**Kick-off: inline planetary reducer, 25:1**

The national postal operator is tendering for drives on the belt feeders and diverters in its parcel halls. It needs an inline planetary reducer, supplied without a motor. It will buy motors separately, from several suppliers, and its own fitters must be able to change one without opening the gears. We plan for 1,500 reducers a year.

**Duty**
- Ratio 25:1, running both ways.
- Output 32 N m at 120 rpm from 1.4 N m at 3,000 rpm, and twice the output torque in a rare emergency stop.
- 400 N across the shaft at the middle of its free end, and 230 N along it toward the motor.
- Backlash at the output under 20 minutes of arc, so that diverters stop in line.
- 10,000 hours at rated load without regreasing.
- Indoor halls with paper dust and damp cleaning: IP54 to EN 60529.

**Interfaces**
- The machine plate has a 40 H7 bore and takes four M5 screws on a 52 mm circle, put in from the plate's side.
- The pulleys need a 14 h7 shaft end, 30 mm long, with a 5 x 5 x 20 key to DIN 6885.
- Motors have the IEC 63 B14 face: 60 mm spigot, four M5 threads on a 75 mm circle, shaft 11 x 23 mm. Some shafts are plain and some carry a 4 x 4 key.

**Room and mass**
- For the first 50 mm behind the machine plate the reducer sits in a 70 mm round opening. Behind that it has 85 mm square, with covers that come off for service.
- The motor's face may lie at most 105 mm behind the plate.
- Under 2 kg, since one person fits it overhead.

We are a turning and gear-cutting shop. There will be no new dies or moulds for this job, and assembly is by bench fitters with an arbor press.

# The design

**What the numbers ask for**

The ratio and the torques agree only if the gears are good: 32 / (25 x 1.4) = 91% efficiency is the least I can accept. An emergency stop puts 64 N m on the shaft, which is 64 / 25 = 2.6 N m at the motor. The 400 N acts 15 mm out on the shaft end, so the front bearing sees more than 400 N.

One stage can't give 25:1 here. The ring would need 24 times the sun's teeth, so a 12-tooth sun wants 288 ring teeth, and inside a 44 mm ring that is module 0.15. Two stages it is. An output stage of 4:1 would have a larger sun and lower tooth loads, but then the input stage must give 6.25:1, and with the same 72-tooth ring its sun would need 13.7 teeth. Two stages of 1 + 72/18 = 5 give exactly 25 and let both share one ring, cut in one pass.

**Teeth and case in 62 mm**

Module 0.6 puts the planets 13.5 mm off the axis and the ring's root at 44.4 mm. Each stage has three planets. Unshifted planets would have 27 teeth; I take 26 and shift the profiles outward on sun and planet, which flattens the sun's flanks.

I could press a separate ring gear into a light housing. With 3 mm of wall that ring is 50 mm outside, which pushes the case screws out to about a 57 mm circle and the body to about 67 mm, with one more joint in the torque path. Teeth cut directly in a steel housing keep the body at 62 mm and the M4 screws on the 52 mm circle. The housing is turned from tempered 42CrMo4 tube and broached right through. The 45 mm pilot bores at its ends are wider than the root, so the broach runs out freely.

At the output stage each planet loads its pin with 32 / (3 x 0.0135) = 790 N, and each sun mesh carries 6.4 / (3 x 0.00552) = 386 N. The output planets are therefore 13.4 mm wide and the input planets, with a fifth of the load, 8.4 mm. Suns and planets are 16MnCr5, hobbed and case hardened.

**Overhung planets**

A carrier with a plate on both sides supports its pins better, but needs pillars between the planets and a second plate in each stage. I let the pins overhang. The output pin is 8 mm, and the load acts 7.3 mm from the disc: 790 x 7.3 / 50.3 = 115 MPa in bending. Its seat is 9.1 mm long, and the edge pressure is 790/(8 x 9.1) + 6 x 790 x 12.15/(8 x 9.1²) = 98 MPa. The price is some tilt at the planets, so the hob eases their flanks by 0.003 mm toward both ends.

A drawn needle cup for an 8 mm pin is 12 mm outside and would leave 1.2 mm under the output planet's teeth. I run the needles directly in a ground bore of 11.01 mm, which leaves 1.7 mm. The input planets turn on 6 mm pins and have room for bought cups. Hard 0.5 mm strip, laser cut, takes the rubbing on both sides of every planet.

The stage carrier has no bearing. It floats on its meshes, so that three planets can share the load.

**Shaft and bearings**

Output shaft and carrier disc are one piece of tempered 42CrMo4. Beside the keyway an 11 mm circle is left: 16 x 32,000 / (π x 11³) = 122 MPa in shear, 244 in a stop, against about 370 at yield. Fatigue at the keyway under reversal is still to be worked out. The key presses on its pulley with 4,570 N / (15 x 2 mm) = 152 MPa.

Two sealed 6003 bearings sit either side of a 3 mm rib in the flange, 13 mm between centres. The load is 23 mm ahead of the front one, which carries 400 x 36 / 13 = 1,108 N. With a capacity of about 6 kN that gives 22,000 hours at 120 rpm, before axial load and preload. The rib takes thrust both ways. A sorted shim under the circlip takes up the bearings' play and adds 0.03 mm of preload. That costs the fitter a measurement on each unit.

**A motor from any supplier**

A keyed bore can't drive a plain shaft, and it rattles on reversal. I use a slit hub squeezed by a collar. Its M4 screw at 4.5 N m pulls about 5,600 N, so with friction of 0.1 the clamp holds roughly 5,600 x 0.1 x 0.011 = 6 N m, against 2.6. A keyway in the hub lets a keyed shaft in, with the key lying free.

The motor's shaft never lies quite on our axis. A hub bearing held rigidly would fight the motor's own bearings, so the sealed 6804 floats in an O-ring, 0.04 mm each way. The hex key reaches the clamp through a side hole in the aluminium adapter, closed by an M8 x 1 plug. The bearing's lips keep the gear room shut while the motor is off.

A bare thread and two bare metal faces would let water into the clamp's room. So a 1 mm aluminium sealing ring lies under the plug's head, and a 0.5 mm fibre gasket comes in the box, cut to the adapter's plate with a 61 mm hole. The fitter lays it between the faces when the motor goes on, and each later motor needs a new one. It leaves 2 mm of the motor's 2.5 mm spigot in the recess.

**Making and building it**

At 1,500 a year, and without dies, every made piece except the laser-cut washers starts as turned bar, tube or a sawn slice. Bearings, needle cages, O-rings, circlips, dowels, shim, spring pin, key, plug, sealing ring, gasket and screws are bought. There are no cables or hoses.

The shaft, with its pins and rear bearing, goes into the warmed flange from behind; front bearing, shim and circlip follow from the front. This end is screwed to the housing. With the shaft pointing down, the output planets, middle stage, input planets and wear plate are stacked from the rear, with 10 g of grease in all. The adapter, with hub and input sun, closes the case with four M4 x 30 screws from inside the motor recess. To reach the gears, the motor and then the adapter come off.

**Against the brief**

- Ratio, both ways: met, 25:1 by tooth count, and the straight teeth are alike on both flanks.
- 32 N m from 1.4 N m: to be tested. I estimate 94% efficiency, against the 91% needed.
- 64 N m stop: to be tested. With friction of 0.15 between dry joint faces, the four front screws hold 4 x 5,600 x 0.15 x 0.026 = 87 N m, against 64. The pins' seats are the doubt: edge pressure doubles to 196 MPa, while the loosest press fit gives about 138, so an edge may open briefly. Before release the disc and its seats need more length, or the pins a tighter fit. The key's pressure on the pulley also doubles, to 305 MPa, which calls for a steel pulley hub. The motor's drive must limit the input to 2.6 N m. I have yet to ask the buyer for both.
- Shaft loads: to be tested. The front bearing takes both, and the 230 N and the preload together shorten the 22,000 hours above; what remains must be calculated before release. I estimate that 400 N shifts the planets by 0.01 to 0.03 mm, to be measured.
- Backlash: about 15 minutes, to be measured. The 0.04 mm in each output mesh gives 0.04 / 13.5 = 0.00296 rad, or 10 minutes, the input stage 2, and the needles about 3.
- 10,000 hours: to be tested. The output sun's flanks are the weakest place, with an estimated margin against pitting of only 1.1, and that counts on the planets' eased flanks, which must be measured on the first pieces. The output needles also lose life as the pins bend, and how much has to be calculated. So does the grease's life, with about 26 W of loss heating the case.
- IP54: to be tested. O-rings close the case joints toward the gears and the bearings' own lips the shaft ends. The sealing ring under the plug's head and the flat gasket at the motor's face close two ways into the clamp's room, and the test must be run with a motor on and both in place. A third is open: from the joint outside the rear O-ring, water can follow the rear screws. Sealant there, or sealing washers under their heads, must be added. The gasket isn't in the model, since the motor isn't. The blackened housing and the bare steel shaft end need an oil film in damp cleaning, if the buyer agrees to renew it.
- Machine plate, pulley and motor interfaces: met, with a 39.98 mm spigot for the 40 H7 bore and M5 threads on 52 mm, a 13.99 mm shaft end, 30 mm long, with its 5 x 5 x 20 key, and a 60.02 mm motor recess, holes on 75 mm and an 11.02 mm hub bore.
- Motor change without opening the gears: met. With the covers off, the key reaches the clamp through the side hole, and the motor's screws have 31 mm free in front of their heads.
- Room: met. The body is 62 mm in the 70 mm opening; behind it the plate is 74 mm square, where 85 is free, and the plug's head stays inside that square. With its gasket, the motor's face is 92.5 mm behind the machine plate, against 105.
- Mass: about 1.6 kg by estimate, to be weighed.

design.py (build123d, millimetres) builds the pieces and their assembly, and ends with product, the parts list, where each made piece names the folder of its shop programs. Its other words: bodies: what moves as one, the first standing still; joins: how the copies of a body hold; joints: a tree, each at 0 in the pose drawn; couples: gears, screws, belts and cables; order: each copy with the way it comes from, and how far; show: about six seconds of the product at work; stands: false if it is held, hung or bolted down; mounted: what a wall, door or bench holds; planet: wheels on a carrier; carries: the load of its use; yearly: how many are made in a year; spec: the ratings, loads, sizes and flows of such a product; tolerances: datums, sizes and fits that matter, by piece. Part 1 of 2:

FILE: design.py
"""Inline planetary reducer, 62 mm, two stages, 25:1, for a motor with an IEC 63 B14 face."""

import math

from build123d import *


# Every made piece has its own axis as z, which points toward the output end.

# Case
BODY_D = 62
PILOT_D = 45  # H7 bore in each end of the housing
FIT = 0.02  # play of the spigot and of the hub's tail
PILOT_FIT = 0.04  # play of the adapter's pilot in the housing, H7/f7
BOSS_FIT = 0.02  # play of the flange's boss, which centres the output planets in the ring; about H7/g6
PRESS = 0.02  # interference of the suns and the key, and of the dowels, whose m6 adds 0.01
SEAT_PRESS = 0.005  # interference of a ball bearing on its k5 journal, and in a K6 seat of steel
REAM_STOCK = 0.2  # on the diameter, for reamer and broach
EDGE = 0.4  # chamfer of outside edges
LEAD = 0.5  # chamfer of the flange's pilot, of the input bearing's seat and of the plug's head
BREAK = 0.3  # chamfer of small edges and of the mouths of holes
BOLT_CIRCLE = 52
BOLTS = 4
DRILL_POINT = 140  # blind holes end in a carbide drill's point

# Centre holes DIN 332 A 2 x 4.25 in the shaft's tip; those in its disc and in both ends of the suns are alike
CENTRE_D, CENTRE_MOUTH, CENTRE_L, CENTRE_ANGLE = 2, 4.25, 4, 60

# O-rings of NBR on both pilots and round the input bearing, squeezed by a fifth
CORD = 1
CASE_RING_BORE = 43
SEAL_GROOVE_W, SEAL_GROOVE_DEPTH = 1.3, 0.8
SEAL_LEAD_L, SEAL_LEAD_H = 0.5, 0.25  # the mouths of the housing lead the rings in
PILOT_GROOVE_D = PILOT_D - 2 * SEAL_GROOVE_DEPTH
FRONT_GROOVE_AT, REAR_GROOVE_AT = 1.5, SEAL_LEAD_L  # from the joint faces

# Socket screws ISO 4762 M4
SCREW_D = 4
SCREW_PITCH = 0.7
SCREW_CORE = 3.3
SCREW_CLEAR = 4.5
SCREW_HEAD_D = 7
SCREW_HEAD_H = 4
SCREW_KEY = 3
SCREW_SOCKET = 2.2
FRONT_SCREW_L = 16
REAR_SCREW_L = 30
CLAMP_SCREW_L = 12
SINK_DEPTH = 4.5  # counterbores of the case screws
FRONT_SINK_D = 8
INNER_SINK_D = 7.5
CASE_THREAD = 12
CASE_DRILL = 15

# Dowels ISO 8734 that clock flange and adapter
DOWEL_D = 3
DOWEL_L = 10
DOWEL_IN = 6  # pressed so far into the housing
DOWEL_CLEAR = 3.2  # their holes in flange and adapter, which the pilots centre
DOWEL_SPARE = 1  # the holes are this much deeper than the dowel goes
DOWEL_SEAT_L = DOWEL_IN + DOWEL_SPARE
DOWEL_CLEAR_L = DOWEL_L - DOWEL_IN + DOWEL_SPARE
DOWEL_ANGLE = 22.5  # as seen from each end of the housing

# Bearings: bore, outside, width, inner ring's outside, outer ring's inside
OUT_BORE, OUT_OD, OUT_W, OUT_INNER, OUT_LAND = 17, 35, 10, 22.8, 31  # 6003-2RS
IN_BORE, IN_OD, IN_W, IN_INNER, IN_LAND = 20, 32, 7, 23.8, 29  # 6804-2RS
OUT_SEAT = OUT_OD - SEAT_PRESS
OUT_END_FLOAT = 0.1  # axial play of the fitted C3 bearings, which the shim takes up first
OUT_PRELOAD = 0.03  # it then draws their inner rings together by this much more: back to back, with about 150 N
OUT_DRAW = OUT_END_FLOAT + OUT_PRELOAD  # both bearings share it; drawn on the front one
IN_JOURNAL = IN_BORE + 0.002  # the sun's shank swells it by up to 0.009, which keeps it within k5
IN_SEAT = IN_OD + 0.08  # the input bearing floats in its O-ring, and follows a motor shaft that lies 0.04 off centre
IN_FLOAT = 0.2  # and by this each way along the axis
RING_EDGE = 0.3
RING_GAP = 0.1  # the seals' lips rub on the inner ring, and are drawn this far off it
SEAL_SUNK = 0.3
SEAL_T = 1

# Output flange
RIM_T = 10.5
SPIGOT_D = 40  # h7
SPIGOT_H = 3.5
RIB_T = 3
RIB_BORE = 31
BOSS_L = 2 * OUT_W + RIB_T - SPIGOT_H - RIM_T
MOUNT_D = 5  # M5
MOUNT_ANGLE = 45

# Teeth of both stages
MODULE = 0.6
PRESSURE_ANGLE = 20
SUN_TEETH = 18
RING_TEETH = 72
PLANET_TEETH = (RING_TEETH - SUN_TEETH) // 2 - 1  # one tooth gives way to profile shift, which flattens the sun's flanks
ORBIT = MODULE * (SUN_TEETH + RING_TEETH) / 4
SUN_SHIFT, PLANET_SHIFT, RING_SHIFT = 0.3, 0.24, -0.215  # in modules, outward; they close both meshes at the orbit
PLANETS = 3
BACKLASH = 0.04  # in each mesh, half off each wheel; with the needles' play, under 20 minutes of arc at the shaft
CROWNING = 0.003  # the hob eases each flank of the planets by this toward both ends, for the bending of the pins; drawn straight
ROOT_ROUND = 0.2  # height of the rounded root of a hobbed tooth
RING_ROUND = 0.08  # the same in the ring
SUN_D = 12.3
PLANET_D = 17
RING_TIP_D = 42  # short teeth, which clear the planets' root fillets
RING_ROOT_D = MODULE * (RING_TEETH + 2.5 + 2 * RING_SHIFT)
STAGE_RATIO = 1 + RING_TEETH / SUN_TEETH

# Planets and carriers
OUT_PLANET_W = 13.4
IN_PLANET_W = 8.4
PLANET_HUB_D = 13.5
PLANET_HUB_H = 0.2
PLAY = 0.1  # at each face of a planet
DISC_D, DISC_T = 44, 11  # the output shaft's carrier disc, which turns free in the housing's pilot bore
CARRIER_D, CARRIER_T = 40, 6

# Hard strip on both sides of every planet: a thrust washer in front, the spacer washer or the wear plate behind
STRIP_T = 0.5
THRUST_PLAY = 0.2  # of a thrust washer on its pin
SPACER_D, SPACER_BORE = 40, 12.6
WEAR_D, WEAR_BORE = 44.5, 14
WEAR_PLAY = 0.1  # behind the plate, so that the adapter seats on the housing

# Planet pins, the needles' inner races: 60 to 62 HRC, h5, Ra 0.2; they are pressed down to the floor of their seats
OUT_PIN_D = 8
IN_PIN_D = 6
PIN_PRESS = 0.003  # interference, as a part of the diameter
PIN_LEAD_L, PIN_LEAD_H = 0.8, 0.3  # alike at both ends
PIN_FLOOR = 0.8
PIN_VENT = 3  # through the floor, for the air and for a drift
PIN_UNREAMED = 0.5  # above the floor, beside the pin's lead
PIN_SHORT = 0.3  # a pin ends this far inside its planet
OUT_PIN_L = DISC_T - PIN_FLOOR + STRIP_T + OUT_PLANET_W - PIN_SHORT
IN_PIN_L = CARRIER_T - PIN_FLOOR + STRIP_T + IN_PLANET_W - PIN_SHORT

# Needle bearings: a drawn cup HK0608 in each input planet, a cage K 8 x 11 x 13 in each output planet
NEEDLE_D = 1.5
NEEDLES = 12
NEEDLE_PLAY = 0.01  # on the diameter, G6
CUP_D = 10
CUP_SEAT = CUP_D - 0.01  # N6
CUP_L = 8
CUP_WALL = 0.5
CAGE_L = 13
RACE_D = OUT_PIN_D + 2 * NEEDLE_D + NEEDLE_PLAY  # the output planet's bore is the outer race
TOOTH_CASE = 0.2  # depth of the case on suns and input planets
OUT_PLANET_CASE = 0.4 * MODULE  # for that race, the deepest case that leaves the teeth a tough core

# Suns: the output sun's teeth run on, topped, as a spline; the input sun's round shank closes the hub
OUT_SUN_W = 14.2
IN_SUN_W = 9.8
SUN_NOSE_D, SUN_NOSE_L = 9.5, 0.5  # a cone over the whole depth of the teeth leads each sun in between its planets
STUB_L = 6
SHANK_D = 9
SPLINE_D = 11.3
SPLINE_BORE = 10.3
SPLINE_MOUTH = 11.5  # the lead-in of the splined hole

# Output shaft, measured from its bearing shoulder
SHAFT_D = 14
SHAFT_FIT = 0.01  # h7
SHAFT_L = 30
TIP_CHAMFER = 0.8
JOURNAL_L = 26
SHOULDER_D = 20
SHOULDER_T = 0.5
RELIEF_W = 1.1  # run-out for the grinding wheel
RELIEF_DEPTH = 0.2
KEY_W, KEY_H, KEY_L, KEYWAY_DEPTH = 5, 5, 20, 3  # DIN 6885 A
KEYWAY_W = KEY_W - PRESS  # P9
KEY_AT = JOURNAL_L + SHAFT_L / 2
SHIM_D, SHIM_T = 24, 0.5  # DIN 988; sorted in steps of 0.02, and picked for the measured gap and end float plus the preload
OUT_CLIP_AT = 2 * OUT_W + RIB_T - OUT_DRAW + SHIM_T

# Ring housing
HOUSING_L = 54
ADAPTER_PILOT_L = 3.2
FRONT_BORE_L = BOSS_L + SHOULDER_T + DISC_T + 0.4
REAR_BORE_L = ADAPTER_PILOT_L + WEAR_PLAY + STRIP_T

# Circlips DIN 471: groove, groove width, thickness, back, lug height, lug width, gap, plier hole
OUT_CLIP = dict(groove=16.2, slot=1.1, t=1, back=2.3, lug=3.8, wide=3.4, gap=3.3, hole=1.7)
IN_CLIP = dict(groove=19, slot=1.3, t=1.2, back=2.6, lug=4, wide=4, gap=3.6, hole=2)
BORE_CLIP = dict(groove=33, slot=1.6, t=1.5, back=2.3, gap=7)  # flat ring SB 32, without lugs
OUT_GROOVE_AT = OUT_CLIP_AT + OUT_CLIP["t"] - OUT_CLIP["slot"]  # the ring bears on the groove's outer flank

# Motor adapter, measured from its face on the housing
NECK_L = 21.5
NECK_FILLET = 2.5
PLATE_T = 6
PLATE_W = 74
PLATE_D = 89  # over the turned corners
ADAPTER_L = NECK_L + PLATE_T
MOTOR_CIRCLE = 75  # IEC 63 B14
MOTOR_HOLE = 5.5
MOTOR_FIT = 0.02  # play of the motor's j6 spigot in its G7 recess, and of its j6 shaft in the hub's F7 bore
MOTOR_PILOT_D = 60 + MOTOR_FIT  # IEC 63 B14
MOTOR_PILOT_L = 3
LIP_BORE = 29.5
SEAT_AT = 0.5  # the input bearing's front face
LIP_AT = SEAT_AT - IN_FLOAT
BORE_CLIP_AT = SEAT_AT + IN_W + IN_FLOAT
SEAT_GROOVE_D = IN_OD + 2 * SEAL_GROOVE_DEPTH
SEAT_GROOVE_AT = SEAT_AT + (IN_W - SEAL_GROOVE_W) / 2
ROOM_AT = 10.6  # the room for the clamp begins here
ROOM_D = 38

# Screw plug DIN 908 M8 x 1, in the key's way to the clamp screw
PLUG_D, PLUG_PITCH, PLUG_L, PLUG_HEAD_D, PLUG_HEAD_H, PLUG_KEY, PLUG_SOCKET = 8, 1, 8, 12, 3, 4, 4
PLUG_RING_D, PLUG_RING_BORE, PLUG_RING_T = 11.4, 8.2, 1  # sealing ring DIN 7603 under its head
ACCESS_L = 15  # tapped right through to the room for the clamp
ACCESS_SPOT_D = 12.5
ACCESS_SPOT_AT = 25.5  # from the axis

# Input hub, measured from its front face, and its collar
HUB_NOSE = 3  # ahead of the bearing
HUB_SHOULDER_D, HUB_SHOULDER_T = 22, 1.5
HUB_STEP_D, HUB_STEP_L = 19, 1  # the collar's stop
TAIL_D, TAIL_L = 17, 11
TAIL_AT = HUB_NOSE + IN_W + HUB_SHOULDER_T + HUB_STEP_L
HUB_L = TAIL_AT + TAIL_L
MOTOR_SHAFT_D = 11  # IEC 63, 11 x 23, plain or with its 4 x 4 key
HUB_BORE = MOTOR_SHAFT_D + MOTOR_FIT
MOTOR_KEYWAY_W, MOTOR_KEYWAY_TO = 4.05, 7.3  # DIN 6885, D10; the key lies free, and the clamp drives
CHIP_ROOM_D, CHIP_ROOM_W = 15.2, 2  # the keyway and the ground bore run out here
SLIT_W, SLIT_L = 1, 11.5
COLLAR_D, COLLAR_W, COLLAR_CHAMFER = 32, 10, 1
COLLAR_AT = TAIL_AT + COLLAR_W / 2
CLAMP_OFFSET = 11.5  # the screw from the axis
CLAMP_SEAT = 5.5  # its head from the slit

# Spring pin ISO 8752, flush in the collar and loose in the tail: it keeps the slack collar in place, slit over slit
COLLAR_PIN_D, COLLAR_PIN_L, COLLAR_PIN_WALL, COLLAR_PIN_LEAD, COLLAR_PIN_SLOT = 2, 10, 0.4, 0.45, 0.24
COLLAR_PIN_CLEAR = 2.5

# Stations along the axis, from the mounting face
HOUSING_Z = -RIM_T
ADAPTER_Z = HOUSING_Z - HOUSING_L
SHAFT_Z = HOUSING_Z - BOSS_L
DISC_Z = SHAFT_Z - SHOULDER_T - DISC_T
OUT_PLANET_Z = DISC_Z - STRIP_T - PLAY - OUT_PLANET_W / 2
CARRIER_Z = OUT_PLANET_Z - OUT_PLANET_W / 2 - PLAY - STRIP_T
IN_PLANET_Z = CARRIER_Z - CARRIER_T - STRIP_T - PLAY - IN_PLANET_W / 2
WEAR_Z = ADAPTER_Z + ADAPTER_PILOT_L + WEAR_PLAY
IN_BEARING_Z = ADAPTER_Z - SEAT_AT - IN_W
HUB_Z = ADAPTER_Z - SEAT_AT + HUB_NOSE
COLLAR_Z = HUB_Z - COLLAR_AT
ACCESS_AT = ADAPTER_Z - COLLAR_Z
REAR_SCREW_Z = ADAPTER_Z - ADAPTER_L + MOTOR_PILOT_L + SINK_DEPTH
TIP_Z = SHAFT_Z + JOURNAL_L + SHAFT_L

AXIS_H = PLATE_W / 2
KEY_ANGLE = 180  # a whole number of sun and ring pitches, which keeps all teeth in mesh
CARRIER_ANGLE = KEY_ANGLE + 180 / SUN_TEETH  # half a pitch on, so that each planet finds a gap in its sun
CLIP_ANGLE = 60

UP = (Align.CENTER, Align.CENTER, Align.MIN)
DOWN = (Align.CENTER, Align.CENTER, Align.MAX)


def polar(radius, angle):
    return radius * math.cos(math.radians(angle)), radius * math.sin(math.radians(angle))


def half_section(*corners):
    """The sketch of a turned piece, through corners (diameter, z)."""
    with BuildSketch(Plane.XZ) as section:
        with BuildLine():
            Polyline([(d / 2, z) for d, z in corners], close=True)
        make_face()
    return section.sketch


def rims(piece, *circles):
    """The round edges of a piece that have these (diameter, z)."""
    rounds = piece.edges().filter_by(GeomType.CIRCLE)
    return [e for e in rounds if any(abs(2 * e.radius - d) < 1e-4 and abs(e.arc_center.Z - z) < 1e-4 for d, z in circles)]


def point_length(d):
    return d / 2 / math.tan(math.radians(DRILL_POINT / 2))


def blind_hole(d, depth, core=None, drilled=None, mouth=BREAK):
    """The room of a blind hole below z = 0, with its chamfer and the drill's point; a tapped or reamed one has a deeper core."""
    steps = [(d, -depth), (core, -depth), (core, -drilled)] if core else [(d, -depth)]
    last_d, last_z = steps[-1]
    with BuildPart() as hole:
        revolve(half_section((0, 0), (d + 2 * mouth, 0), (d, -mouth), *steps, (0, last_z - point_length(last_d))), Axis.Z)
    return hole.part


def centre_hole():
    """The room of a centre hole below z = 0."""
    cone = (CENTRE_MOUTH - CENTRE_D) / 2 / math.tan(math.radians(CENTRE_ANGLE / 2))
    with BuildPart() as hole:
        revolve(half_section((0, 0), (CENTRE_MOUTH, 0), (CENTRE_D, -cone), (CENTRE_D, -CENTRE_L), (0, -CENTRE_L - point_length(CENTRE_D))), Axis.Z)
    return hole.part


def pin_seat(pin_d, thickness):
    """The room of a planet pin's seat in a carrier below z = 0: reamed, with a flat floor and a vent."""
    d, drilled, floor = pin_d * (1 - PIN_PRESS), pin_d - REAM_STOCK, PIN_FLOOR - thickness
    with BuildPart() as hole:
        foot = [(d, floor + PIN_UNREAMED), (drilled, floor + PIN_UNREAMED), (drilled, floor), (PIN_VENT, floor), (PIN_VENT, -thickness)]
        revolve(half_section((0, 0), (d + 2 * BREAK, 0), (d, -BREAK), *foot, (0, -thickness)), Axis.Z)
    return hole.part


def groove(inner, outer, z, width):
    """The section of a groove from z upward."""
    return half_section((inner, z), (outer, z), (outer, z + width), (inner, z + width))


def flank(teeth, thickness, low, high):
    """Points (radius, angle from the tooth's middle) of an involute flank; it runs radially under the base circle."""
    alpha = math.radians(PRESSURE_ANGLE)
    base = MODULE * teeth / 2 * math.cos(alpha)
    foot = thickness / (MODULE * teeth) + math.tan(alpha) - alpha
    first, last = (math.sqrt(max((r / base) ** 2 - 1, 0)) for r in (low, high))
    rolls = [math.sqrt(first**2 + (last**2 - first**2) * k / 5) for k in range(6)]
    points = [(base * math.hypot(1, roll), math.degrees(foot - roll + math.atan(roll))) for roll in rolls]
    return [(low, points[0][1])] * (low < base - 0.1) + points


def toothed(teeth, points, root, tip):
    """The sketch of a wheel with that flank between the radii root and tip; a tooth stands on +x."""
    pitch = 360 / teeth
    with BuildSketch() as wheel:
        with BuildLine():
            for k in range(teeth):
                rising = [polar(r, k * pitch - a) for r, a in points]
                falling = [polar(r, k * pitch + a) for r, a in points]
                Spline(rising)
                ThreePointArc(rising[-1], polar(tip, k * pitch), falling[-1])
                Spline(falling)
                ThreePointArc(falling[0], polar(root, (k + 0.5) * pitch), polar(points[0][0], (k + 1) * pitch - points[0][1]))
        make_face()
    return wheel.sketch


def tooth_thickness(shift):
    """On the reference circle, without backlash."""
    return MODULE * (math.pi / 2 + 2 * shift * math.tan(math.radians(PRESSURE_ANGLE)))


RING_FLANK = flank(RING_TEETH, tooth_thickness(RING_SHIFT) + BACKLASH / 2, RING_TIP_D / 2, RING_ROOT_D / 2 - RING_ROUND)
SPLINE_FLANK = flank(SUN_TEETH, tooth_thickness(SUN_SHIFT) - BACKLASH / 2, SPLINE_BORE / 2, SPLINE_D / 2)


def hobbed(teeth, shift):
    """The sketch of a hobbed wheel; its tips run just past the blank, which gives them their diameter."""
    root, tip = MODULE * (teeth / 2 + shift - 1.25), MODULE * (teeth / 2 + shift + 1.1)
    return toothed(teeth, flank(teeth, tooth_thickness(shift) - BACKLASH / 2, root + ROOT_ROUND, tip), root, tip)


def make_output_flange():
    """z = 0 is the mounting face."""
    spigot, boss, back, rib = SPIGOT_D - FIT, PILOT_D - BOSS_FIT, -RIM_T - BOSS_L, SPIGOT_H - OUT_W
    with BuildPart() as flange:
        outside = [(spigot, SPIGOT_H), (spigot, 0), (BODY_D, 0), (BODY_D, -RIM_T), (boss, -RIM_T), (boss, back)]
        inside = [(OUT_SEAT, back), (OUT_SEAT, rib - RIB_T), (RIB_BORE, rib - RIB_T), (RIB_BORE, rib), (OUT_SEAT, rib), (OUT_SEAT, SPIGOT_H)]
        revolve(half_section(*outside, *inside), Axis.Z)
        chamfer(rims(flange, (BODY_D, 0), (BODY_D, -RIM_T), (spigot, SPIGOT_H)), EDGE)
        chamfer(rims(flange, (boss, back)), LEAD)
        chamfer(rims(flange, (OUT_SEAT, SPIGOT_H), (OUT_SEAT, back)), BREAK)
        revolve(groove(PILOT_GROOVE_D, PILOT_D, -RIM_T - FRONT_GROOVE_AT - SEAL_GROOVE_W, SEAL_GROOVE_W), Axis.Z, mode=Mode.SUBTRACT)
        with PolarLocations(BOLT_CIRCLE / 2, BOLTS):
            CounterBoreHole(SCREW_CLEAR / 2, FRONT_SINK_D / 2, SINK_DEPTH)
        with PolarLocations(BOLT_CIRCLE / 2, BOLTS, MOUNT_ANGLE):
            Hole(MOUNT_D / 2)
        with Locations(Location((*polar(BOLT_CIRCLE / 2, DOWEL_ANGLE), -RIM_T), (180, 0, 0))):
            add(blind_hole(DOWEL_CLEAR, DOWEL_CLEAR_L), mode=Mode.SUBTRACT)
    return flange.part


def make_ring_housing():
    """z = 0 is the face on the output flange."""
    bore, front, rear = RING_TIP_D - REAM_STOCK, -FRONT_BORE_L, REAR_BORE_L - HOUSING_L
    with BuildPart() as housing:
        mouth = PILOT_D + 2 * SEAL_LEAD_H
        inside = [(PILOT_D, SEAL_LEAD_L - HOUSING_L), (PILOT_D, rear), (bore, rear), (bore, front), (PILOT_D, front), (PILOT_D, -SEAL_LEAD_L)]
        revolve(half_section((mouth, 0), (BODY_D, 0), (BODY_D, -HOUSING_L), (mouth, -HOUSING_L), *inside), Axis.Z)
        chamfer(rims(housing, (BODY_D, 0), (BODY_D, -HOUSING_L)), EDGE)
        chamfer(rims(housing, (bore, front), (bore, rear)), EDGE)
        with Locations(Location(), Location((0, 0, -HOUSING_L), (180, 0, 0))):
            with PolarLocations(BOLT_CIRCLE / 2, BOLTS):
                add(blind_hole(SCREW_D, CASE_THREAD, SCREW_CORE, CASE_DRILL), mode=Mode.SUBTRACT)
            with Locations(polar(BOLT_CIRCLE / 2, DOWEL_ANGLE)):
                add(blind_hole(DOWEL_D - PRESS, DOWEL_SEAT_L, DOWEL_D - REAM_STOCK, DOWEL_SEAT_L + DOWEL_SPARE), mode=Mode.SUBTRACT)
        extrude(toothed(RING_TEETH, RING_FLANK, RING_TIP_D / 2, RING_ROOT_D / 2), HOUSING_L, dir=(0, 0, -1), mode=Mode.SUBTRACT)
    return housing.part


def make_motor_adapter():
    """z = 0 is the face on the housing."""
    pilot, floor = PILOT_D - PILOT_FIT, MOTOR_PILOT_L - ADAPTER_L
    with BuildPart() as adapter:
        outside = [(pilot, ADAPTER_PILOT_L), (pilot, 0), (BODY_D, 0), (BODY_D, -NECK_L), (PLATE_D, -NECK_L), (PLATE_D, -ADAPTER_L)]
        room = [(MOTOR_PILOT_D, -ADAPTER_L), (MOTOR_PILOT_D, floor), (ROOM_D, floor), (ROOM_D, -ROOM_AT), (IN_SEAT, -ROOM_AT)]
        revolve(half_section(*outside, *room, (IN_SEAT, -LIP_AT), (LIP_BORE, -LIP_AT), (LIP_BORE, ADAPTER_PILOT_L)), Axis.Z)
        fillet(rims(adapter, (BODY_D, -NECK_L)), NECK_FILLET)
        chamfer(rims(adapter, (BODY_D, 0), (MOTOR_PILOT_D, -ADAPTER_L), (ROOM_D, floor)), EDGE)
        chamfer(rims(adapter, (pilot, ADAPTER_PILOT_L)), BREAK)
        chamfer(rims(adapter, (IN_SEAT, -ROOM_AT)), LEAD)
        revolve(groove(PILOT_GROOVE_D, PILOT_D, REAR_GROOVE_AT, SEAL_GROOVE_W), Axis.Z, mode=Mode.SUBTRACT)
        revolve(groove(IN_OD, SEAT_GROOVE_D, -SEAT_GROOVE_AT - SEAL_GROOVE_W, SEAL_GROOVE_W), Axis.Z, mode=Mode.SUBTRACT)
        revolve(groove(IN_OD, BORE_CLIP["groove"], -BORE_CLIP_AT - BORE_CLIP["slot"], BORE_CLIP["slot"]), Axis.Z, mode=Mode.SUBTRACT)
        with BuildSketch():
            Rectangle(PLATE_W, PLATE_W)
        extrude(amount=ADAPTER_L, both=True, mode=Mode.INTERSECT)
        plate_faces = adapter.faces().filter_by(Plane.XY).filter_by(lambda face: face.bounding_box().size.X > BODY_D + EDGE)
        chamfer([edge for face in plate_faces for edge in face.outer_wire().edges()], EDGE)
        with PolarLocations(MOTOR_CIRCLE / 2, BOLTS, MOUNT_ANGLE):
            Hole(MOTOR_HOLE / 2)
        chamfer(rims(adapter, (MOTOR_HOLE, -NECK_L), (MOTOR_HOLE, -ADAPTER_L)), BREAK)
        with Locations(Location((0, 0, floor), (180, 0, 0))):
            with PolarLocations(BOLT_CIRCLE / 2, BOLTS):
                CounterBoreHole(SCREW_CLEAR / 2, INNER_SINK_D / 2, SINK_DEPTH)
        with Locations(polar(BOLT_CIRCLE / 2, -DOWEL_ANGLE)):
            add(blind_hole(DOWEL_CLEAR, DOWEL_CLEAR_L), mode=Mode.SUBTRACT)
        with Locations(Plane((-ACCESS_SPOT_AT, -CLAMP_OFFSET, -ACCESS_AT), z_dir=(-1, 0, 0))):  # the key's way to the clamp screw
            Cylinder(ACCESS_SPOT_D / 2, PLATE_W / 2, align=UP, mode=Mode.SUBTRACT)
            CounterSinkHole(PLUG_D / 2, PLUG_D / 2 + BREAK, ACCESS_L, 90)
    return adapter.part


def make_output_shaft():
    """z = 0 is the bearing shoulder; the keyway and one pin lie toward +x."""
    journal, end, tip, back = OUT_BORE + SEAT_PRESS, SHAFT_D - SHAFT_FIT, JOURNAL_L + SHAFT_L, -SHOULDER_T - DISC_T
    with BuildPart() as shaft:
        disc = [(0, back), (DISC_D, back), (DISC_D, -SHOULDER_T), (SHOULDER_D, -SHOULDER_T), (SHOULDER_D, 0)]
        revolve(half_section(*disc, (journal, 0), (journal, JOURNAL_L), (end, JOURNAL_L), (end, tip), (0, tip)), Axis.Z)
        chamfer(rims(shaft, (end, tip)), TIP_CHAMFER)
        chamfer(rims(shaft, (journal, JOURNAL_L), (DISC_D, back), (DISC_D, -SHOULDER_T)), BREAK)
        grooves = [(OUT_BORE - 2 * RELIEF_DEPTH, 0, RELIEF_W), (OUT_CLIP["groove"], OUT_GROOVE_AT, OUT_CLIP["slot"]), (SHAFT_D - 2 * RELIEF_DEPTH, JOURNAL_L, RELIEF_W)]
        for d, z, width in grooves:
            revolve(groove(d, SHOULDER_D, z, width), Axis.Z, mode=Mode.SUBTRACT)
        with Locations(Location((0, 0, tip)), Location((0, 0, back), (180, 0, 0))):
            add(centre_hole(), mode=Mode.SUBTRACT)
        with BuildSketch(Plane.YZ.offset(SHAFT_D / 2 - KEYWAY_DEPTH)):
            with Locations((0, KEY_AT)):
                SlotCenterToCenter(KEY_L - KEY_W, KEYWAY_W, rotation=90)
        extrude(amount=KEY_H, mode=Mode.SUBTRACT)
        with Locations(Location((0, 0, back), (180, 0, 0))):
            with PolarLocations(ORBIT, PLANETS):
                add(pin_seat(OUT_PIN_D, DISC_T), mode=Mode.SUBTRACT)
    return shaft.part


def make_stage_carrier():
    """z = 0 is the face that the output sun stands on."""
    with BuildPart() as carrier:
        Cylinder(CARRIER_D / 2, CARRIER_T, align=DOWN)
        chamfer(carrier.edges().filter_by(GeomType.CIRCLE), BREAK)
        with Locations(Location((0, 0, -CARRIER_T), (180, 0, 0))):
            with PolarLocations(ORBIT, PLANETS):
                add(pin_seat(IN_PIN_D, CARRIER_T), mode=Mode.SUBTRACT)
        CounterSinkHole((SPLINE_BORE - REAM_STOCK) / 2, SPLINE_MOUTH / 2, CARRIER_T, 90)
        extrude(toothed(SUN_TEETH, SPLINE_FLANK, SPLINE_BORE / 2, SPLINE_D / 2), CARRIER_T, dir=(0, 0, -1), mode=Mode.SUBTRACT)
    return carrier.part


def sun(width, stub):
    """z = 0 is the step between the full teeth and the stub; a stub above the root circle is left with topped teeth."""
    with BuildPart() as wheel:
        revolve(half_section((0, -STUB_L), (stub, -STUB_L), (stub, 0), (SUN_D, 0), (SUN_D, width - SUN_NOSE_L), (SUN_NOSE_D, width), (0, width)), Axis.Z)
        chamfer(rims(wheel, (stub, -STUB_L)), BREAK)
        with Locations(Location((0, 0, width)), Location((0, 0, -STUB_L), (180, 0, 0))):
            add(centre_hole(), mode=Mode.SUBTRACT)
        extrude(hobbed(SUN_TEETH, SUN_SHIFT), width + STUB_L, both=True, mode=Mode.INTERSECT)
    return wheel.part


def make_output_sun():
    return sun(OUT_SUN_W, SPLINE_D + PRESS)


def make_input_sun():
    return sun(IN_SUN_W, SHANK_D + PRESS)


def planet(width, bore):
    """z = 0 is the middle; a raised hub on each side keeps the teeth off the thrust faces."""
    face = width / 2 - PLANET_HUB_H
    with BuildPart() as wheel:
        side = [(bore, width / 2), (PLANET_HUB_D, width / 2), (PLANET_HUB_D + 2 * PLANET_HUB_H, face), (PLANET_D, face)]
        revolve(half_section(*side, *[(d, -z) for d, z in reversed(side)]), Axis.Z)
        chamfer(rims(wheel, (bore, width / 2), (bore, -width / 2), (PLANET_D, face), (PLANET_D, -face)), BREAK)
        extrude(hobbed(PLANET_TEETH, PLANET_SHIFT), width, both=True, mode=Mode.INTERSECT)
    return wheel.part


def make_output_planet():
    return planet(OUT_PLANET_W, RACE_D)


def make_input_planet():
    return planet(IN_PLANET_W, CUP_SEAT)


def planet_pin(d, length):
    """z = 0 is one end."""
    end = d - 2 * PIN_LEAD_H
    with BuildPart() as pin:
        revolve(half_section((0, 0), (end, 0), (d, PIN_LEAD_L), (d, length - PIN_LEAD_L), (end, length), (0, length)), Axis.Z)
    return pin.part


def make_output_pin():
    return planet_pin(OUT_PIN_D, OUT_PIN_L)


def make_input_pin():
    return planet_pin(IN_PIN_D, IN_PIN_L)


def washer(outside, bore, thickness):
    with BuildPart() as ring:
        with BuildSketch():
            Circle(outside / 2)
            Circle(bore / 2, mode=Mode.SUBTRACT)
        extrude(amount=thickness)
    return ring.part


def make_output_thrust_washer():
    return washer(PLANET_HUB_D, OUT_PIN_D + THRUST_PLAY, STRIP_T)


def make_input_thrust_washer():
    return washer(PLANET_HUB_D, IN_PIN_D + THRUST_PLAY, STRIP_T)


def make_spacer_washer():
    return washer(SPACER_D, SPACER_BORE, STRIP_T)


def make_wear_plate():
    return washer(WEAR_D, WEAR_BORE, STRIP_T)


def make_input_hub():
    """z = 0 is the face that the input sun stands on; the keyway lies toward +x, between the slits."""
    tail, shoulder, step = TAIL_D - FIT, -HUB_NOSE - IN_W, HUB_STEP_L - TAIL_AT
    with BuildPart() as hub:
        outside = [(IN_JOURNAL, 0), (IN_JOURNAL, shoulder), (HUB_SHOULDER_D, shoulder), (HUB_SHOULDER_D, step), (HUB_STEP_D, step), (HUB_STEP_D, -TAIL_AT)]
        revolve(half_section((0, 0), *outside, (tail, -TAIL_AT), (tail, -HUB_L), (HUB_BORE, -HUB_L), (HUB_BORE, -STUB_L), (0, -STUB_L)), Axis.Z)
        chamfer(rims(hub, (IN_JOURNAL, 0), (tail, -HUB_L), (HUB_BORE, -HUB_L)), BREAK)
        for d, z, width in [(IN_CLIP["groove"], -HUB_NOSE, IN_CLIP["slot"]), (IN_BORE - 2 * RELIEF_DEPTH, shoulder, RELIEF_W)]:
            revolve(groove(d, HUB_SHOULDER_D, z, width), Axis.Z, mode=Mode.SUBTRACT)
        revolve(groove(SHANK_D, CHIP_ROOM_D, -STUB_L - CHIP_ROOM_W, CHIP_ROOM_W), Axis.Z, mode=Mode.SUBTRACT)
        CounterSinkHole(SHANK_D / 2, SHANK_D / 2 + BREAK, STUB_L, 90)
        with Locations((0, 0, -HUB_L)):
            Box(MOTOR_KEYWAY_TO, MOTOR_KEYWAY_W, HUB_L - STUB_L - CHIP_ROOM_W, align=(Align.MIN, Align.CENTER, Align.MIN), mode=Mode.SUBTRACT)
            Box(SLIT_W, HUB_SHOULDER_D, SLIT_L, align=UP, mode=Mode.SUBTRACT)
        with Locations(Plane((0, 0, -COLLAR_AT), z_dir=(-1, 0, 0))):
            Cylinder(COLLAR_PIN_CLEAR / 2, TAIL_D, align=UP, mode=Mode.SUBTRACT)
    return hub.part


def make_clamp_collar():
    """z = 0 is the middle; the slit lies toward -y, and screw and pin come from -x."""
    with BuildPart() as collar:
        Cylinder(COLLAR_D / 2, COLLAR_W)
        chamfer(collar.edges().filter_by(GeomType.CIRCLE), COLLAR_CHAMFER)
        Hole(TAIL_D / 2)
        chamfer(rims(collar, (TAIL_D, COLLAR_W / 2), (TAIL_D, -COLLAR_W / 2)), BREAK)
        Box(SLIT_W, COLLAR_D, COLLAR_W, align=(Align.CENTER, Align.MAX, Align.CENTER), mode=Mode.SUBTRACT)
        with BuildSketch(Plane.YZ.offset(-CLAMP_SEAT)):  # the pocket for the head, open to the outside
            with Locations((-CLAMP_OFFSET - COLLAR_W / 2, 0)):
                SlotCenterToCenter(COLLAR_W, INNER_SINK_D)
        extrude(amount=-COLLAR_D / 2, mode=Mode.SUBTRACT)
        with Locations(Plane((-CLAMP_SEAT, -CLAMP_OFFSET, 0), z_dir=(-1, 0, 0))):
            Cylinder(SCREW_CLEAR / 2, CLAMP_SEAT, align=DOWN, mode=Mode.SUBTRACT)
            Cylinder(SCREW_D / 2, COLLAR_D, align=DOWN, mode=Mode.SUBTRACT)
        with Locations(Plane((0, 0, 0), z_dir=(-1, 0, 0))):
            Cylinder(COLLAR_PIN_D / 2, COLLAR_D, align=UP, mode=Mode.SUBTRACT)
    return collar.part


# Bought parts


def inner_ring(bore, outside, width):
    with BuildPart() as ring:
        add(washer(outside, bore, width))
        chamfer(rims(ring, (bore, 0), (bore, width)), RING_EDGE)
    return ring.part


def outer_ring(inner, land, outside, width, sunk):
    with BuildPart() as ring:
        side = [(outside, 0), (land, 0), (land, sunk), (inner + 2 * RING_GAP, sunk)]
        revolve(half_section(*side, *[(d, width - z) for d, z in reversed(side)]), Axis.Z)
        chamfer(rims(ring, (outside, 0), (outside, width)), RING_EDGE)
    return ring.part


def make_output_bearing_inner():
    return inner_ring(OUT_BORE, OUT_INNER, OUT_W)


def make_output_bearing_outer():
    return outer_ring(OUT_INNER, OUT_LAND, OUT_OD, OUT_W, SEAL_SUNK + SEAL_T)


def make_output_bearing_seal():
    return washer(OUT_LAND, OUT_INNER + 2 * RING_GAP, SEAL_T)


def make_input_bearing_inner():
    return inner_ring(IN_BORE, IN_INNER, IN_W)


def make_input_bearing_outer():
    return outer_ring(IN_INNER, IN_LAND, IN_OD, IN_W, SEAL_SUNK + SEAL_T)


def make_input_bearing_seal():
    return washer(IN_LAND, IN_INNER + 2 * RING_GAP, SEAL_T)


def o_ring(bore):
    """Unsqueezed; its middle lies on z = 0."""
    with BuildPart() as ring:
        Torus((bore + CORD) / 2, CORD / 2)
    return ring.part


def make_case_o_ring():
    return o_ring(CASE_RING_BORE)


def make_bearing_o_ring():
    return o_ring(IN_OD)


def make_needle_cup():
    with BuildPart() as cup:
        Cylinder(CUP_D / 2, CUP_L)
        fillet(cup.edges().filter_by(GeomType.CIRCLE), 0.8 * CUP_WALL)
        Cylinder(CUP_D / 2 - CUP_WALL, CUP_L - 2 * CUP_WALL, mode=Mode.SUBTRACT)
        Hole(IN_PIN_D / 2 + 0.2 * NEEDLE_D)  # the lips keep the cage in
    return cup.part


def needle_cage(pin_d, length, end):
    middle = (pin_d + NEEDLE_D) / 2
    with BuildPart() as cage:
        Cylinder(middle + 0.25 * NEEDLE_D, length)
        Hole(middle - 0.2 * NEEDLE_D)
        with PolarLocations(middle, NEEDLES):
            Cylinder(NEEDLE_D / 2 - 0.01, length - 2 * end)
    return cage.part


def make_input_needles():
    return needle_cage(IN_PIN_D, CUP_L - 2 * CUP_WALL - 2 * PLAY, CUP_WALL)


def make_output_needles():
    return needle_cage(OUT_PIN_D, CAGE_L, NEEDLE_D)


def make_dowel():
    """ISO 8734; the end with the lead lies on z = 0."""
    lead = 0.2 * DOWEL_D
    with BuildPart() as pin:
        revolve(half_section((0, 0), (DOWEL_D - 2 * lead * math.tan(math.radians(15)), 0), (DOWEL_D, lead), (DOWEL_D, DOWEL_L), (0, DOWEL_L)), Axis.Z)
        fillet(rims(pin, (DOWEL_D, DOWEL_L)), 0.08 * DOWEL_D)
    return pin.part


def make_collar_pin():
    """It runs from z = 0 downward."""
    with BuildPart() as pin:
        Cylinder(COLLAR_PIN_D / 2, COLLAR_PIN_L, align=DOWN)
        chamfer(pin.edges().filter_by(GeomType.CIRCLE), COLLAR_PIN_LEAD, COLLAR_PIN_WALL / 2)
        Hole(COLLAR_PIN_D / 2 - COLLAR_PIN_WALL)
        Box(COLLAR_PIN_SLOT, COLLAR_PIN_D, COLLAR_PIN_L, align=(Align.CENTER, Align.MAX, Align.MAX), mode=Mode.SUBTRACT)
    return pin.part


def shaft_circlip(groove, slot, t, back, lug, wide, gap, hole):
    """DIN 471, sprung into its groove; the gap lies toward -y."""
    inner, across = groove / 2, (gap + wide) / 2
    down = math.sqrt((inner + lug - hole) ** 2 - across**2)
    with BuildPart() as ring:
        with BuildSketch() as flat:
            with Locations((0, 0.2 * back)):
                Circle(inner + 0.8 * back)
            with Locations((-across, -0.6 * inner), (across, -0.6 * inner)):
                Rectangle(wide, inner + lug, align=(Align.CENTER, Align.MAX))
            Circle(inner + lug, mode=Mode.INTERSECT)
            Circle(inner, mode=Mode.SUBTRACT)
            Rectangle(gap, inner + 2 * lug, align=(Align.CENTER, Align.MAX), mode=Mode.SUBTRACT)
            fillet(flat.vertices(), 0.15 * back)
            with Locations((-across, -down), (across, -down)):
                Circle(hole / 2, mode=Mode.SUBTRACT)
        extrude(amount=t)
    return ring.part


def make_output_circlip():
    return shaft_circlip(**OUT_CLIP)


def make_input_circlip():
    return shaft_circlip(**IN_CLIP)


def make_bore_circlip():
    with BuildPart() as ring:
        add(washer(BORE_CLIP["groove"], BORE_CLIP["groove"] - 2 * BORE_CLIP["back"], BORE_CLIP["t"]))
        Box(BORE_CLIP["gap"], IN_OD, IN_W, align=(Align.CENTER, Align.MIN, Align.CENTER), mode=Mode.SUBTRACT)
    return ring.part


def make_shim():
    return washer(SHIM_D, OUT_BORE + 0.06, SHIM_T)


def make_key():
    with BuildPart() as key:
        with BuildSketch():
            SlotOverall(KEY_L, KEY_W)
        extrude(amount=KEY_H)
        chamfer(key.edges().group_by(Axis.Z)[0] + key.edges().group_by(Axis.Z)[-1], BREAK)
    return key.part


def socket_screw(length):
    with BuildPart() as screw:
        Cylinder(SCREW_HEAD_D / 2, SCREW_HEAD_H, align=UP)
        Cylinder(SCREW_D / 2, length, align=DOWN)
        fillet(rims(screw, (SCREW_HEAD_D, SCREW_HEAD_H)), EDGE)
        chamfer(rims(screw, (SCREW_D, -length)), EDGE)
        with BuildSketch(Plane.XY.offset(SCREW_HEAD_H)):
            RegularPolygon(SCREW_KEY / 2, 6, major_radius=False)
        extrude(amount=-SCREW_SOCKET, mode=Mode.SUBTRACT)
    return screw.part


def make_front_screw():
    return socket_screw(FRONT_SCREW_L)


def make_rear_screw():
    return socket_screw(REAR_SCREW_L)


def make_clamp_screw():
    return socket_screw(CLAMP_SCREW_L)


def make_access_plug():
    with BuildPart() as plug:
        Cylinder(PLUG_HEAD_D / 2, PLUG_HEAD_H, align=UP)
        Cylinder(PLUG_D / 2, PLUG_L, align=DOWN)
        chamfer(rims(plug, (PLUG_HEAD_D, PLUG_HEAD_H)), LEAD)
        chamfer(rims(plug, (PLUG_D, -PLUG_L)), 0.7 * PLUG_PITCH)
        revolve(groove(PLUG_D - 1.6 * PLUG_PITCH, PLUG_HEAD_D, -1.5 * PLUG_PITCH, 1.5 * PLUG_PITCH), Axis.Z, mode=Mode.SUBTRACT)  # the thread's run-out
        with BuildSketch(Plane.XY.offset(PLUG_HEAD_H)):
            RegularPolygon(PLUG_KEY / 2, 6, major_radius=False)
        extrude(amount=-PLUG_SOCKET, mode=Mode.SUBTRACT)
    return plug.part


def make_plug_ring():
    return washer(PLUG_RING_D, PLUG_RING_BORE, PLUG_RING_T)


def at(z, angle=0, radius=0):
    """A place on or beside the axis, which lies level and points toward -y."""
    return Location((0, 0, AXIS_H), (90, 0, 0)) * Rot(0, 0, angle) * Pos(radius, 0, z)

BOLT_ANGLES = [360 / BOLTS * k for k in range(BOLTS)]
OUT_PLANET_ANGLES = [KEY_ANGLE + 360 / PLANETS * k for k in range(PLANETS)]
IN_PLANET_ANGLES = [CARRIER_ANGLE + 360 / PLANETS * k for k in range(PLANETS)]
OUT_PLANET_PLACES = [at(OUT_PLANET_Z, a, ORBIT) for a in OUT_PLANET_ANGLES]
IN_PLANET_PLACES = [at(IN_PLANET_Z, a, ORBIT) for a in IN_PLANET_ANGLES]
OUT_BEARING_ZS = [SPIGOT_H - OUT_W, SHAFT_Z]
OUT_INNER_ZS = [SPIGOT_H - OUT_W - OUT_DRAW, SHAFT_Z]
CASE_RING_ZS = [HOUSING_Z - FRONT_GROOVE_AT - SEAL_GROOVE_W / 2, ADAPTER_Z + REAR_GROOVE_AT + SEAL_GROOVE_W / 2]
OVER = Rot(180, 0, 0)
LEFT = Rot(0, -90, 0)

if __name__ == "__main__":
    output_planet, input_planet = make_output_planet(), make_input_planet()
    cup, input_needles, output_needles = make_needle_cup(), make_input_needles(), make_output_needles()
    outer, inner, seal = make_output_bearing_outer(), make_output_bearing_inner(), make_output_bearing_seal()
    output_pin, input_pin, dowel = make_output_pin(), make_input_pin(), make_dowel()
    output_washer, input_washer = make_output_thrust_washer(), make_input_thrust_washer()
    case_ring, input_seal = make_case_o_ring(), make_input_bearing_seal()
    front_screw, rear_screw = make_front_screw(), make_rear_screw()
    assembly = Compound(children=[
        at(HOUSING_Z) * make_ring_housing(),  # Ring housing-1
        at(0) * make_output_flange(),  # Output flange-1
        at(ADAPTER_Z) * make_motor_adapter(),  # Motor adapter-1
        *[at(z) * case_ring for z in CASE_RING_ZS],  # Case O-ring
        at(HOUSING_Z - DOWEL_IN, DOWEL_ANGLE, BOLT_CIRCLE / 2) * dowel,  # Dowel-1
        at(ADAPTER_Z + DOWEL_IN, -DOWEL_ANGLE, BOLT_CIRCLE / 2) * OVER * dowel,  # Dowel-2
        *[at(-SINK_DEPTH, a, BOLT_CIRCLE / 2) * front_screw for a in BOLT_ANGLES],  # Front screw
        *[at(REAR_SCREW_Z, a, BOLT_CIRCLE / 2) * OVER * rear_screw for a in BOLT_ANGLES],  # Rear screw
        *[at(z) * outer for z in OUT_BEARING_ZS],  # Output bearing outer
        *[at(z) * inner for z in OUT_INNER_ZS],  # Output bearing inner
        *[at(z + up) * seal for z in OUT_BEARING_ZS for up in (OUT_W - SEAL_SUNK - SEAL_T, SEAL_SUNK)],  # Output bearing seal
        at(SHAFT_Z, KEY_ANGLE) * make_output_shaft(),  # Output shaft-1
        at(SHAFT_Z + KEY_AT, KEY_ANGLE, SHAFT_D / 2 - KEYWAY_DEPTH) * Rot(0, 90, 0) * make_key(),  # Key-1
        at(SPIGOT_H - OUT_DRAW) * make_shim(),  # Shim-1
        at(SHAFT_Z + OUT_CLIP_AT, CLIP_ANGLE) * make_output_circlip(),  # Output circlip-1
        *[at(DISC_Z + DISC_T - PIN_FLOOR, a, ORBIT) * OVER * output_pin for a in OUT_PLANET_ANGLES],  # Output pin
        *[at(DISC_Z - STRIP_T, a, ORBIT) * output_washer for a in OUT_PLANET_ANGLES],  # Output thrust washer
        *[place * output_planet for place in OUT_PLANET_PLACES],  # Output planet
        *[place * output_needles for place in OUT_PLANET_PLACES],  # Output needles
        at(CARRIER_Z, CARRIER_ANGLE) * make_stage_carrier(),  # Stage carrier-1
        at(CARRIER_Z, CARRIER_ANGLE) * make_output_sun(),  # Output sun-1
        at(CARRIER_Z) * make_spacer_washer(),  # Spacer washer-1
        *[at(CARRIER_Z - PIN_FLOOR, a, ORBIT) * OVER * input_pin for a in IN_PLANET_ANGLES],  # Input pin
        *[at(CARRIER_Z - CARRIER_T - STRIP_T, a, ORBIT) * input_washer for a in IN_PLANET_ANGLES],  # Input thrust washer
        *[place * input_planet for place in IN_PLANET_PLACES],  # Input planet
        *[place * cup for place in IN_PLANET_PLACES],  # Needle cup
        *[place * input_needles for place in IN_PLANET_PLACES],  # Input needles
        at(WEAR_Z) * make_wear_plate(),  # Wear plate-1
        at(IN_BEARING_Z) * make_input_bearing_outer(),  # Input bearing outer-1
        at(IN_BEARING_Z) * make_input_bearing_inner(),  # Input bearing inner-1
        *[at(IN_BEARING_Z + up) * input_seal for up in (IN_W - SEAL_SUNK - SEAL_T, SEAL_SUNK)],  # Input bearing seal
        at(IN_BEARING_Z + IN_W / 2) * make_bearing_o_ring(),  # Bearing O-ring-1
        at(ADAPTER_Z - BORE_CLIP_AT - BORE_CLIP["t"]) * make_bore_circlip(),  # Bore circlip-1
        at(HUB_Z) * make_input_hub(),  # Input hub-1
        at(HUB_Z) * make_input_sun(),  # Input sun-1
        at(HUB_Z - HUB_NOSE) * make_input_circlip(),  # Input circlip-1
        at(COLLAR_Z) * make_clamp_collar(),  # Clamp collar-1
        at(COLLAR_Z) * Pos(-COLLAR_D / 2, 0) * LEFT * make_collar_pin(),  # Collar pin-1
        at(COLLAR_Z) * Pos(-CLAMP_SEAT, -CLAMP_OFFSET) * LEFT * make_clamp_screw(),  # Clamp screw-1
        at(COLLAR_Z) * Pos(-ACCESS_SPOT_AT, -CLAMP_OFFSET) * LEFT * make_plug_ring(),  # Plug ring-1
        at(COLLAR_Z) * Pos(-ACCESS_SPOT_AT - PLUG_RING_T, -CLAMP_OFFSET) * LEFT * make_access_plug(),  # Access plug-1
    ])

AXIS = [0, -1, 0]
FRONT, REAR, SIDE = [0, -1, 0], [0, 1, 0], [-1, 0, 0]
RATED_TORQUE = 32  # N m at the shaft, at 120 rpm; twice that in an emergency stop
INPUT_TORQUE = 1.4  # N m at 3000 rpm
RADIAL_LOAD, AXIAL_LOAD = 400, 230  # N on the shaft
PLANET_RATIO = -RING_TEETH / PLANET_TEETH  # turns of a planet on its pin for one turn of its carrier
THREE = range(1, PLANETS + 1)
PIN_POSITION, SEAT_POSITION = 0.03, 0.02  # zones of the planet pins' seats and of the output bearings' seats


def copies(name, first, last):
    return [f"{name}-{k}" for k in range(first, last + 1)]


def made(folder, material, finish):
    return {"folder": folder, "material": material, "finish": finish}


def spot(place):
    return list(place.position)


def fit(d, z, size, centre=(0, 0), **more):
    """The tolerance of a round face, about its size as drawn."""
    return {"at": [*centre, z], "d": d, "size": size, **more}


def pin_seat_fits(pin_d, z):
    return [fit(pin_d * (1 - PIN_PRESS), z, "JS6", polar(ORBIT, 360 / PLANETS * k), position=PIN_POSITION) for k in range(PLANETS)]


def input_planet_steps(k):
    """The planet takes its needle bearing aside, and slides onto its pin."""
    group = f"input planet {k}"
    needles = {"put": [f"Needle cup-{k}", f"Input needles-{k}"], "from": REAR, "travel": 20}
    return [{"group": group, "steps": [{"put": [f"Input planet-{k}"]}, needles]}, {"put": [f"@{group}"], "from": REAR, "travel": 30}]


OUTPUT_BEARING = "sealed ball bearing 6003-2RS C3, 17 x 35 x 10"
INPUT_BEARING = "sealed ball bearing 6804-2RS C3, 20 x 32 x 7"
NEEDLE_BEARING = "drawn cup needle bearing HK0608, 6 x 10 x 8"

product = {
    "name": "Inline planetary reducer, 62 mm, 25:1",
    "yearly": 1500,
    # Sold without motor, brake or encoder: it has no drives, cables or boards.
    # The flat gasket for the motor's face, 0.5 mm thick, comes loose in the box and is not drawn.
    # The gear room holds 10 g of synthetic lithium-complex EP grease, NLGI 1, for life; O-rings and the bearings' seals shut it in.
    "pieces": {
        "Ring housing": made("ring_housing", "alloy steel 42CrMo4", "blackened steel"),
        "Output flange": made("output_flange", "steel C45", "zinc steel"),
        "Motor adapter": made("motor_adapter", "aluminium 6061-T6", "aluminium"),
        "Output shaft": made("output_shaft", "alloy steel 42CrMo4", "steel"),
        "Stage carrier": made("stage_carrier", "alloy steel 42CrMo4", "steel"),
        "Output sun": made("output_sun", "case-hardening steel 16MnCr5", "steel"),
        "Input sun": made("input_sun", "case-hardening steel 16MnCr5", "steel"),
        "Output planet": made("output_planet", "case-hardening steel 16MnCr5", "steel"),
        "Input planet": made("input_planet", "case-hardening steel 16MnCr5", "steel"),
        "Output pin": made("output_pin", "bearing steel 100Cr6", "ground steel"),
        "Input pin": made("input_pin", "bearing steel 100Cr6", "ground steel"),
        "Output thrust washer": made("output_thrust_washer", "spring steel", "steel"),
        "Input thrust washer": made("input_thrust_washer", "spring steel", "steel"),
        "Spacer washer": made("spacer_washer", "spring steel", "steel"),
        "Wear plate": made("wear_plate", "spring steel", "steel"),
        "Input hub": made("input_hub", "alloy steel 42CrMo4", "steel"),
        "Clamp collar": made("clamp_collar", "steel C45", "blackened steel"),
        "Output bearing outer": {"bought": OUTPUT_BEARING, "material": "bearing steel 100Cr6", "finish": "ground steel", "grams": 26},
        "Output bearing inner": {"bought": OUTPUT_BEARING, "material": "bearing steel 100Cr6", "finish": "ground steel", "grams": 12},
        "Output bearing seal": {"bought": OUTPUT_BEARING, "material": "rubber NBR", "finish": "#3b2a27 rubber", "grams": 0.8},
        "Input bearing outer": {"bought": INPUT_BEARING, "material": "bearing steel 100Cr6", "finish": "ground steel", "grams": 11},
        "Input bearing inner": {"bought": INPUT_BEARING, "material": "bearing steel 100Cr6", "finish": "ground steel", "grams": 6},
        "Input bearing seal": {"bought": INPUT_BEARING, "material": "rubber NBR", "finish": "#3b2a27 rubber", "grams": 0.5},
        "Case O-ring": {"bought": f"ORING {CASE_RING_BORE}x{CORD}", "material": "rubber NBR"},
        "Bearing O-ring": {"bought": f"ORING {IN_OD}x{CORD}", "material": "rubber NBR"},
        "Needle cup": {"bought": NEEDLE_BEARING, "material": "case-hardened sheet steel", "finish": "bright steel", "grams": 1.16},
        "Input needles": {"bought": NEEDLE_BEARING, "material": "bearing steel 100Cr6 needles in a steel cage", "finish": "bright steel", "grams": 0.95},
        "Output needles": {"bought": "needle roller and cage assembly K 8 x 11 x 13", "material": "bearing steel 100Cr6 needles in a polyamide cage", "finish": "bright steel", "grams": 2},
        "Collar pin": {"bought": "slotted spring pin ISO 8752 2 x 10, heavy duty, 2.82 kN", "material": "spring steel", "finish": "oiled spring steel", "grams": 0.146},
        "Dowel": {"bought": "hardened dowel pin 3 m6 x 10, steel, ISO 8734", "material": "hardened steel, 60 HRC", "finish": "ground steel", "grams": 0.55},
        "Output circlip": {"bought": "shaft circlip DIN 471 17 x 1, groove 16.2 x 1.1", "material": "spring steel", "finish": "blackened spring steel", "grams": 0.83},
        "Input circlip": {"bought": "shaft circlip DIN 471 20 x 1.2, groove 19 x 1.3", "material": "spring steel", "finish": "blackened spring steel", "grams": 1.3},
        "Bore circlip": {"bought": "bore circlip, flat snap ring SB 32 x 1.5, groove 33 x 1.6", "material": "spring steel", "finish": "blackened spring steel", "grams": 2.4},
        "Shim": {"bought": "shim ring 17 x 24 x 0.5, steel, DIN 988", "material": "steel strip, cold rolled", "finish": "blackened steel", "grams": 0.88},
        "Key": {"bought": "parallel key DIN6885 A 5 x 5 x 20, steel C45", "material": "steel C45", "finish": "bright steel", "grams": 3.71},
        "Front screw": {"bought": f"ISO4762 M4x{FRONT_SCREW_L}", "finish": "zinc steel"},  # class 10.9, 4.5 N m, with thread locker
        "Rear screw": {"bought": f"ISO4762 M4x{REAR_SCREW_L}", "finish": "zinc steel"},  # class 8.8, 2.5 N m, with thread locker
        "Clamp screw": {"bought": f"ISO4762 M4x{CLAMP_SCREW_L}", "finish": "blackened steel"},  # class 12.9, with a locking patch; 4.5 N m once the motor is in
        "Plug ring": {"bought": "sealing ring DIN 7603 A 8 x 11.5 x 1, aluminium", "material": "aluminium, soft", "finish": "aluminium", "grams": 0.13},
        "Access plug": {"bought": "screw plug DIN908 M8x1, steel, hexagon socket 4", "material": "mild steel S235", "finish": "zinc steel", "grams": 5.1,
                        "threads": [{"male": True, "d": PLUG_D, "pitch": PLUG_PITCH, "from": [0, 0, -1.5 * PLUG_PITCH], "to": [0, 0, -PLUG_L]}]},
    },
    "bodies": {
        "case": ["Ring housing-1", "Output flange-1", "Motor adapter-1"],
        "input": ["Input hub-1", "Input sun-1", "Input circlip-1", "Input bearing inner-1", "Clamp collar-1", "Collar pin-1", "Clamp screw-1"],
        "carrier": ["Stage carrier-1", "Output sun-1", "Spacer washer-1", *copies("Input pin", 1, 3), *copies("Input thrust washer", 1, 3), *copies("Input needles", 1, 3)],
        "output": ["Output shaft-1", "Key-1", "Shim-1", "Output circlip-1", *copies("Output bearing inner", 1, 2),
                   *copies("Output pin", 1, 3), *copies("Output thrust washer", 1, 3), *copies("Output needles", 1, 3)],
        **{f"output planet {k}": [f"Output planet-{k}"] for k in THREE},
        **{f"input planet {k}": [f"Input planet-{k}", f"Needle cup-{k}"] for k in THREE},
    },
    "joins": [
        *[[f"Dowel-{k}", "Ring housing-1", "press"] for k in (1, 2)],
        *[[f"Output bearing outer-{k}", "Output flange-1", "press"] for k in (1, 2)],
        *[[f"Output bearing inner-{k}", "Output shaft-1", "press"] for k in (1, 2)],
        *[[f"Output pin-{k}", "Output shaft-1", "press"] for k in THREE],
        *[[f"Input pin-{k}", "Stage carrier-1", "press"] for k in THREE],
        *[[f"Needle cup-{k}", f"Input planet-{k}", "press"] for k in THREE],
        ["Key-1", "Output shaft-1", "press"],
        ["Output circlip-1", "Output shaft-1", "snap"],
        ["Output sun-1", "Stage carrier-1", "press"],
        ["Input sun-1", "Input hub-1", "press"],
        ["Input bearing inner-1", "Input hub-1", "press"],
        ["Input circlip-1", "Input hub-1", "snap"],
        ["Bore circlip-1", "Motor adapter-1", "snap"],
        ["Clamp collar-1", "Input hub-1", "clamp"],  # only snug until the motor's shaft is in the hub
        ["Collar pin-1", "Clamp collar-1", "press"],
    ],
    "joints": [
        {"name": "input", "type": "hinge", "on": "case", "moves": "input", "at": spot(at(IN_BEARING_Z + IN_W / 2)), "axis": AXIS},
        # The stage carrier has no bearing: it floats on its six meshes, so that the planets share the load
        {"name": "carrier", "type": "hinge", "on": "case", "moves": "carrier", "at": spot(at(CARRIER_Z)), "axis": AXIS},
        {"name": "output", "type": "hinge", "on": "case", "moves": "output", "at": spot(at(SHAFT_Z + OUT_W)), "axis": AXIS},
        *[{"name": f"input planet {k}", "type": "hinge", "on": "carrier", "moves": f"input planet {k}", "at": spot(IN_PLANET_PLACES[k - 1]), "axis": AXIS} for k in THREE],
        *[{"name": f"output planet {k}", "type": "hinge", "on": "output", "moves": f"output planet {k}", "at": spot(OUT_PLANET_PLACES[k - 1]), "axis": AXIS} for k in THREE],
    ],
    "couples": [
        {"follows": "carrier", "drive": "input", "ratio": 1 / STAGE_RATIO, "between": ["Input planet-1", "Input sun-1"], "planet": True},
        *[{"follows": f"input planet {k}", "drive": "carrier", "ratio": PLANET_RATIO, "between": [f"Input planet-{k}", "Ring housing-1"], "planet": True} for k in THREE],
        {"follows": "output", "drive": "carrier", "ratio": 1 / STAGE_RATIO, "between": ["Output planet-1", "Output sun-1"], "planet": True},
        *[{"follows": f"output planet {k}", "drive": "output", "ratio": PLANET_RATIO, "between": [f"Output planet-{k}", "Ring housing-1"], "planet": True} for k in THREE],
    ],
    # The gears are stacked from the rear with the shaft pointing down; each is turned to and fro until its teeth drop in
    "order": [
        {"put": ["Ring housing-1"]},
        {"put": ["Dowel-1"], "from": FRONT, "travel": 15},
        {"put": ["Dowel-2"], "from": REAR, "travel": 15},
        {"group": "output end", "steps": [
            {"put": ["Output flange-1"]},
            {"put": ["Case O-ring-1"], "from": REAR, "travel": 15},
            {"group": "shaft", "steps": [
                {"put": ["Output shaft-1"]},
                {"put": copies("Output pin", 1, 3), "from": REAR, "travel": 20},
                {"put": ["Output bearing outer-2", "Output bearing inner-2", *copies("Output bearing seal", 3, 4)], "from": FRONT, "travel": 65},
            ]},
            {"put": ["@shaft"], "from": REAR, "travel": 65},  # into the flange, warmed to 80 C, so that no force passes the balls
            {"put": ["Output bearing outer-1", "Output bearing inner-1", *copies("Output bearing seal", 1, 2)], "from": FRONT, "travel": 50},  # pressed on both rings
            {"put": ["Shim-1"], "from": FRONT, "travel": 40},  # a sleeve on the shim presses the inner ring on by end float and preload, and the circlip snaps in
            {"put": ["Output circlip-1"], "from": FRONT, "travel": 40},
            {"put": copies("Output thrust washer", 1, 3), "from": REAR, "travel": 20},
            {"put": copies("Output needles", 1, 3), "from": REAR, "travel": 20},  # packed with grease
        ]},
        {"put": ["@output end"], "from": FRONT, "travel": 45},
        {"put": copies("Front screw", 1, BOLTS), "from": FRONT, "travel": 25},
        *[{"put": [f"Output planet-{k}"], "from": REAR, "travel": 40} for k in THREE],  # the ring's teeth lead each to its pin; then 6 g of the grease
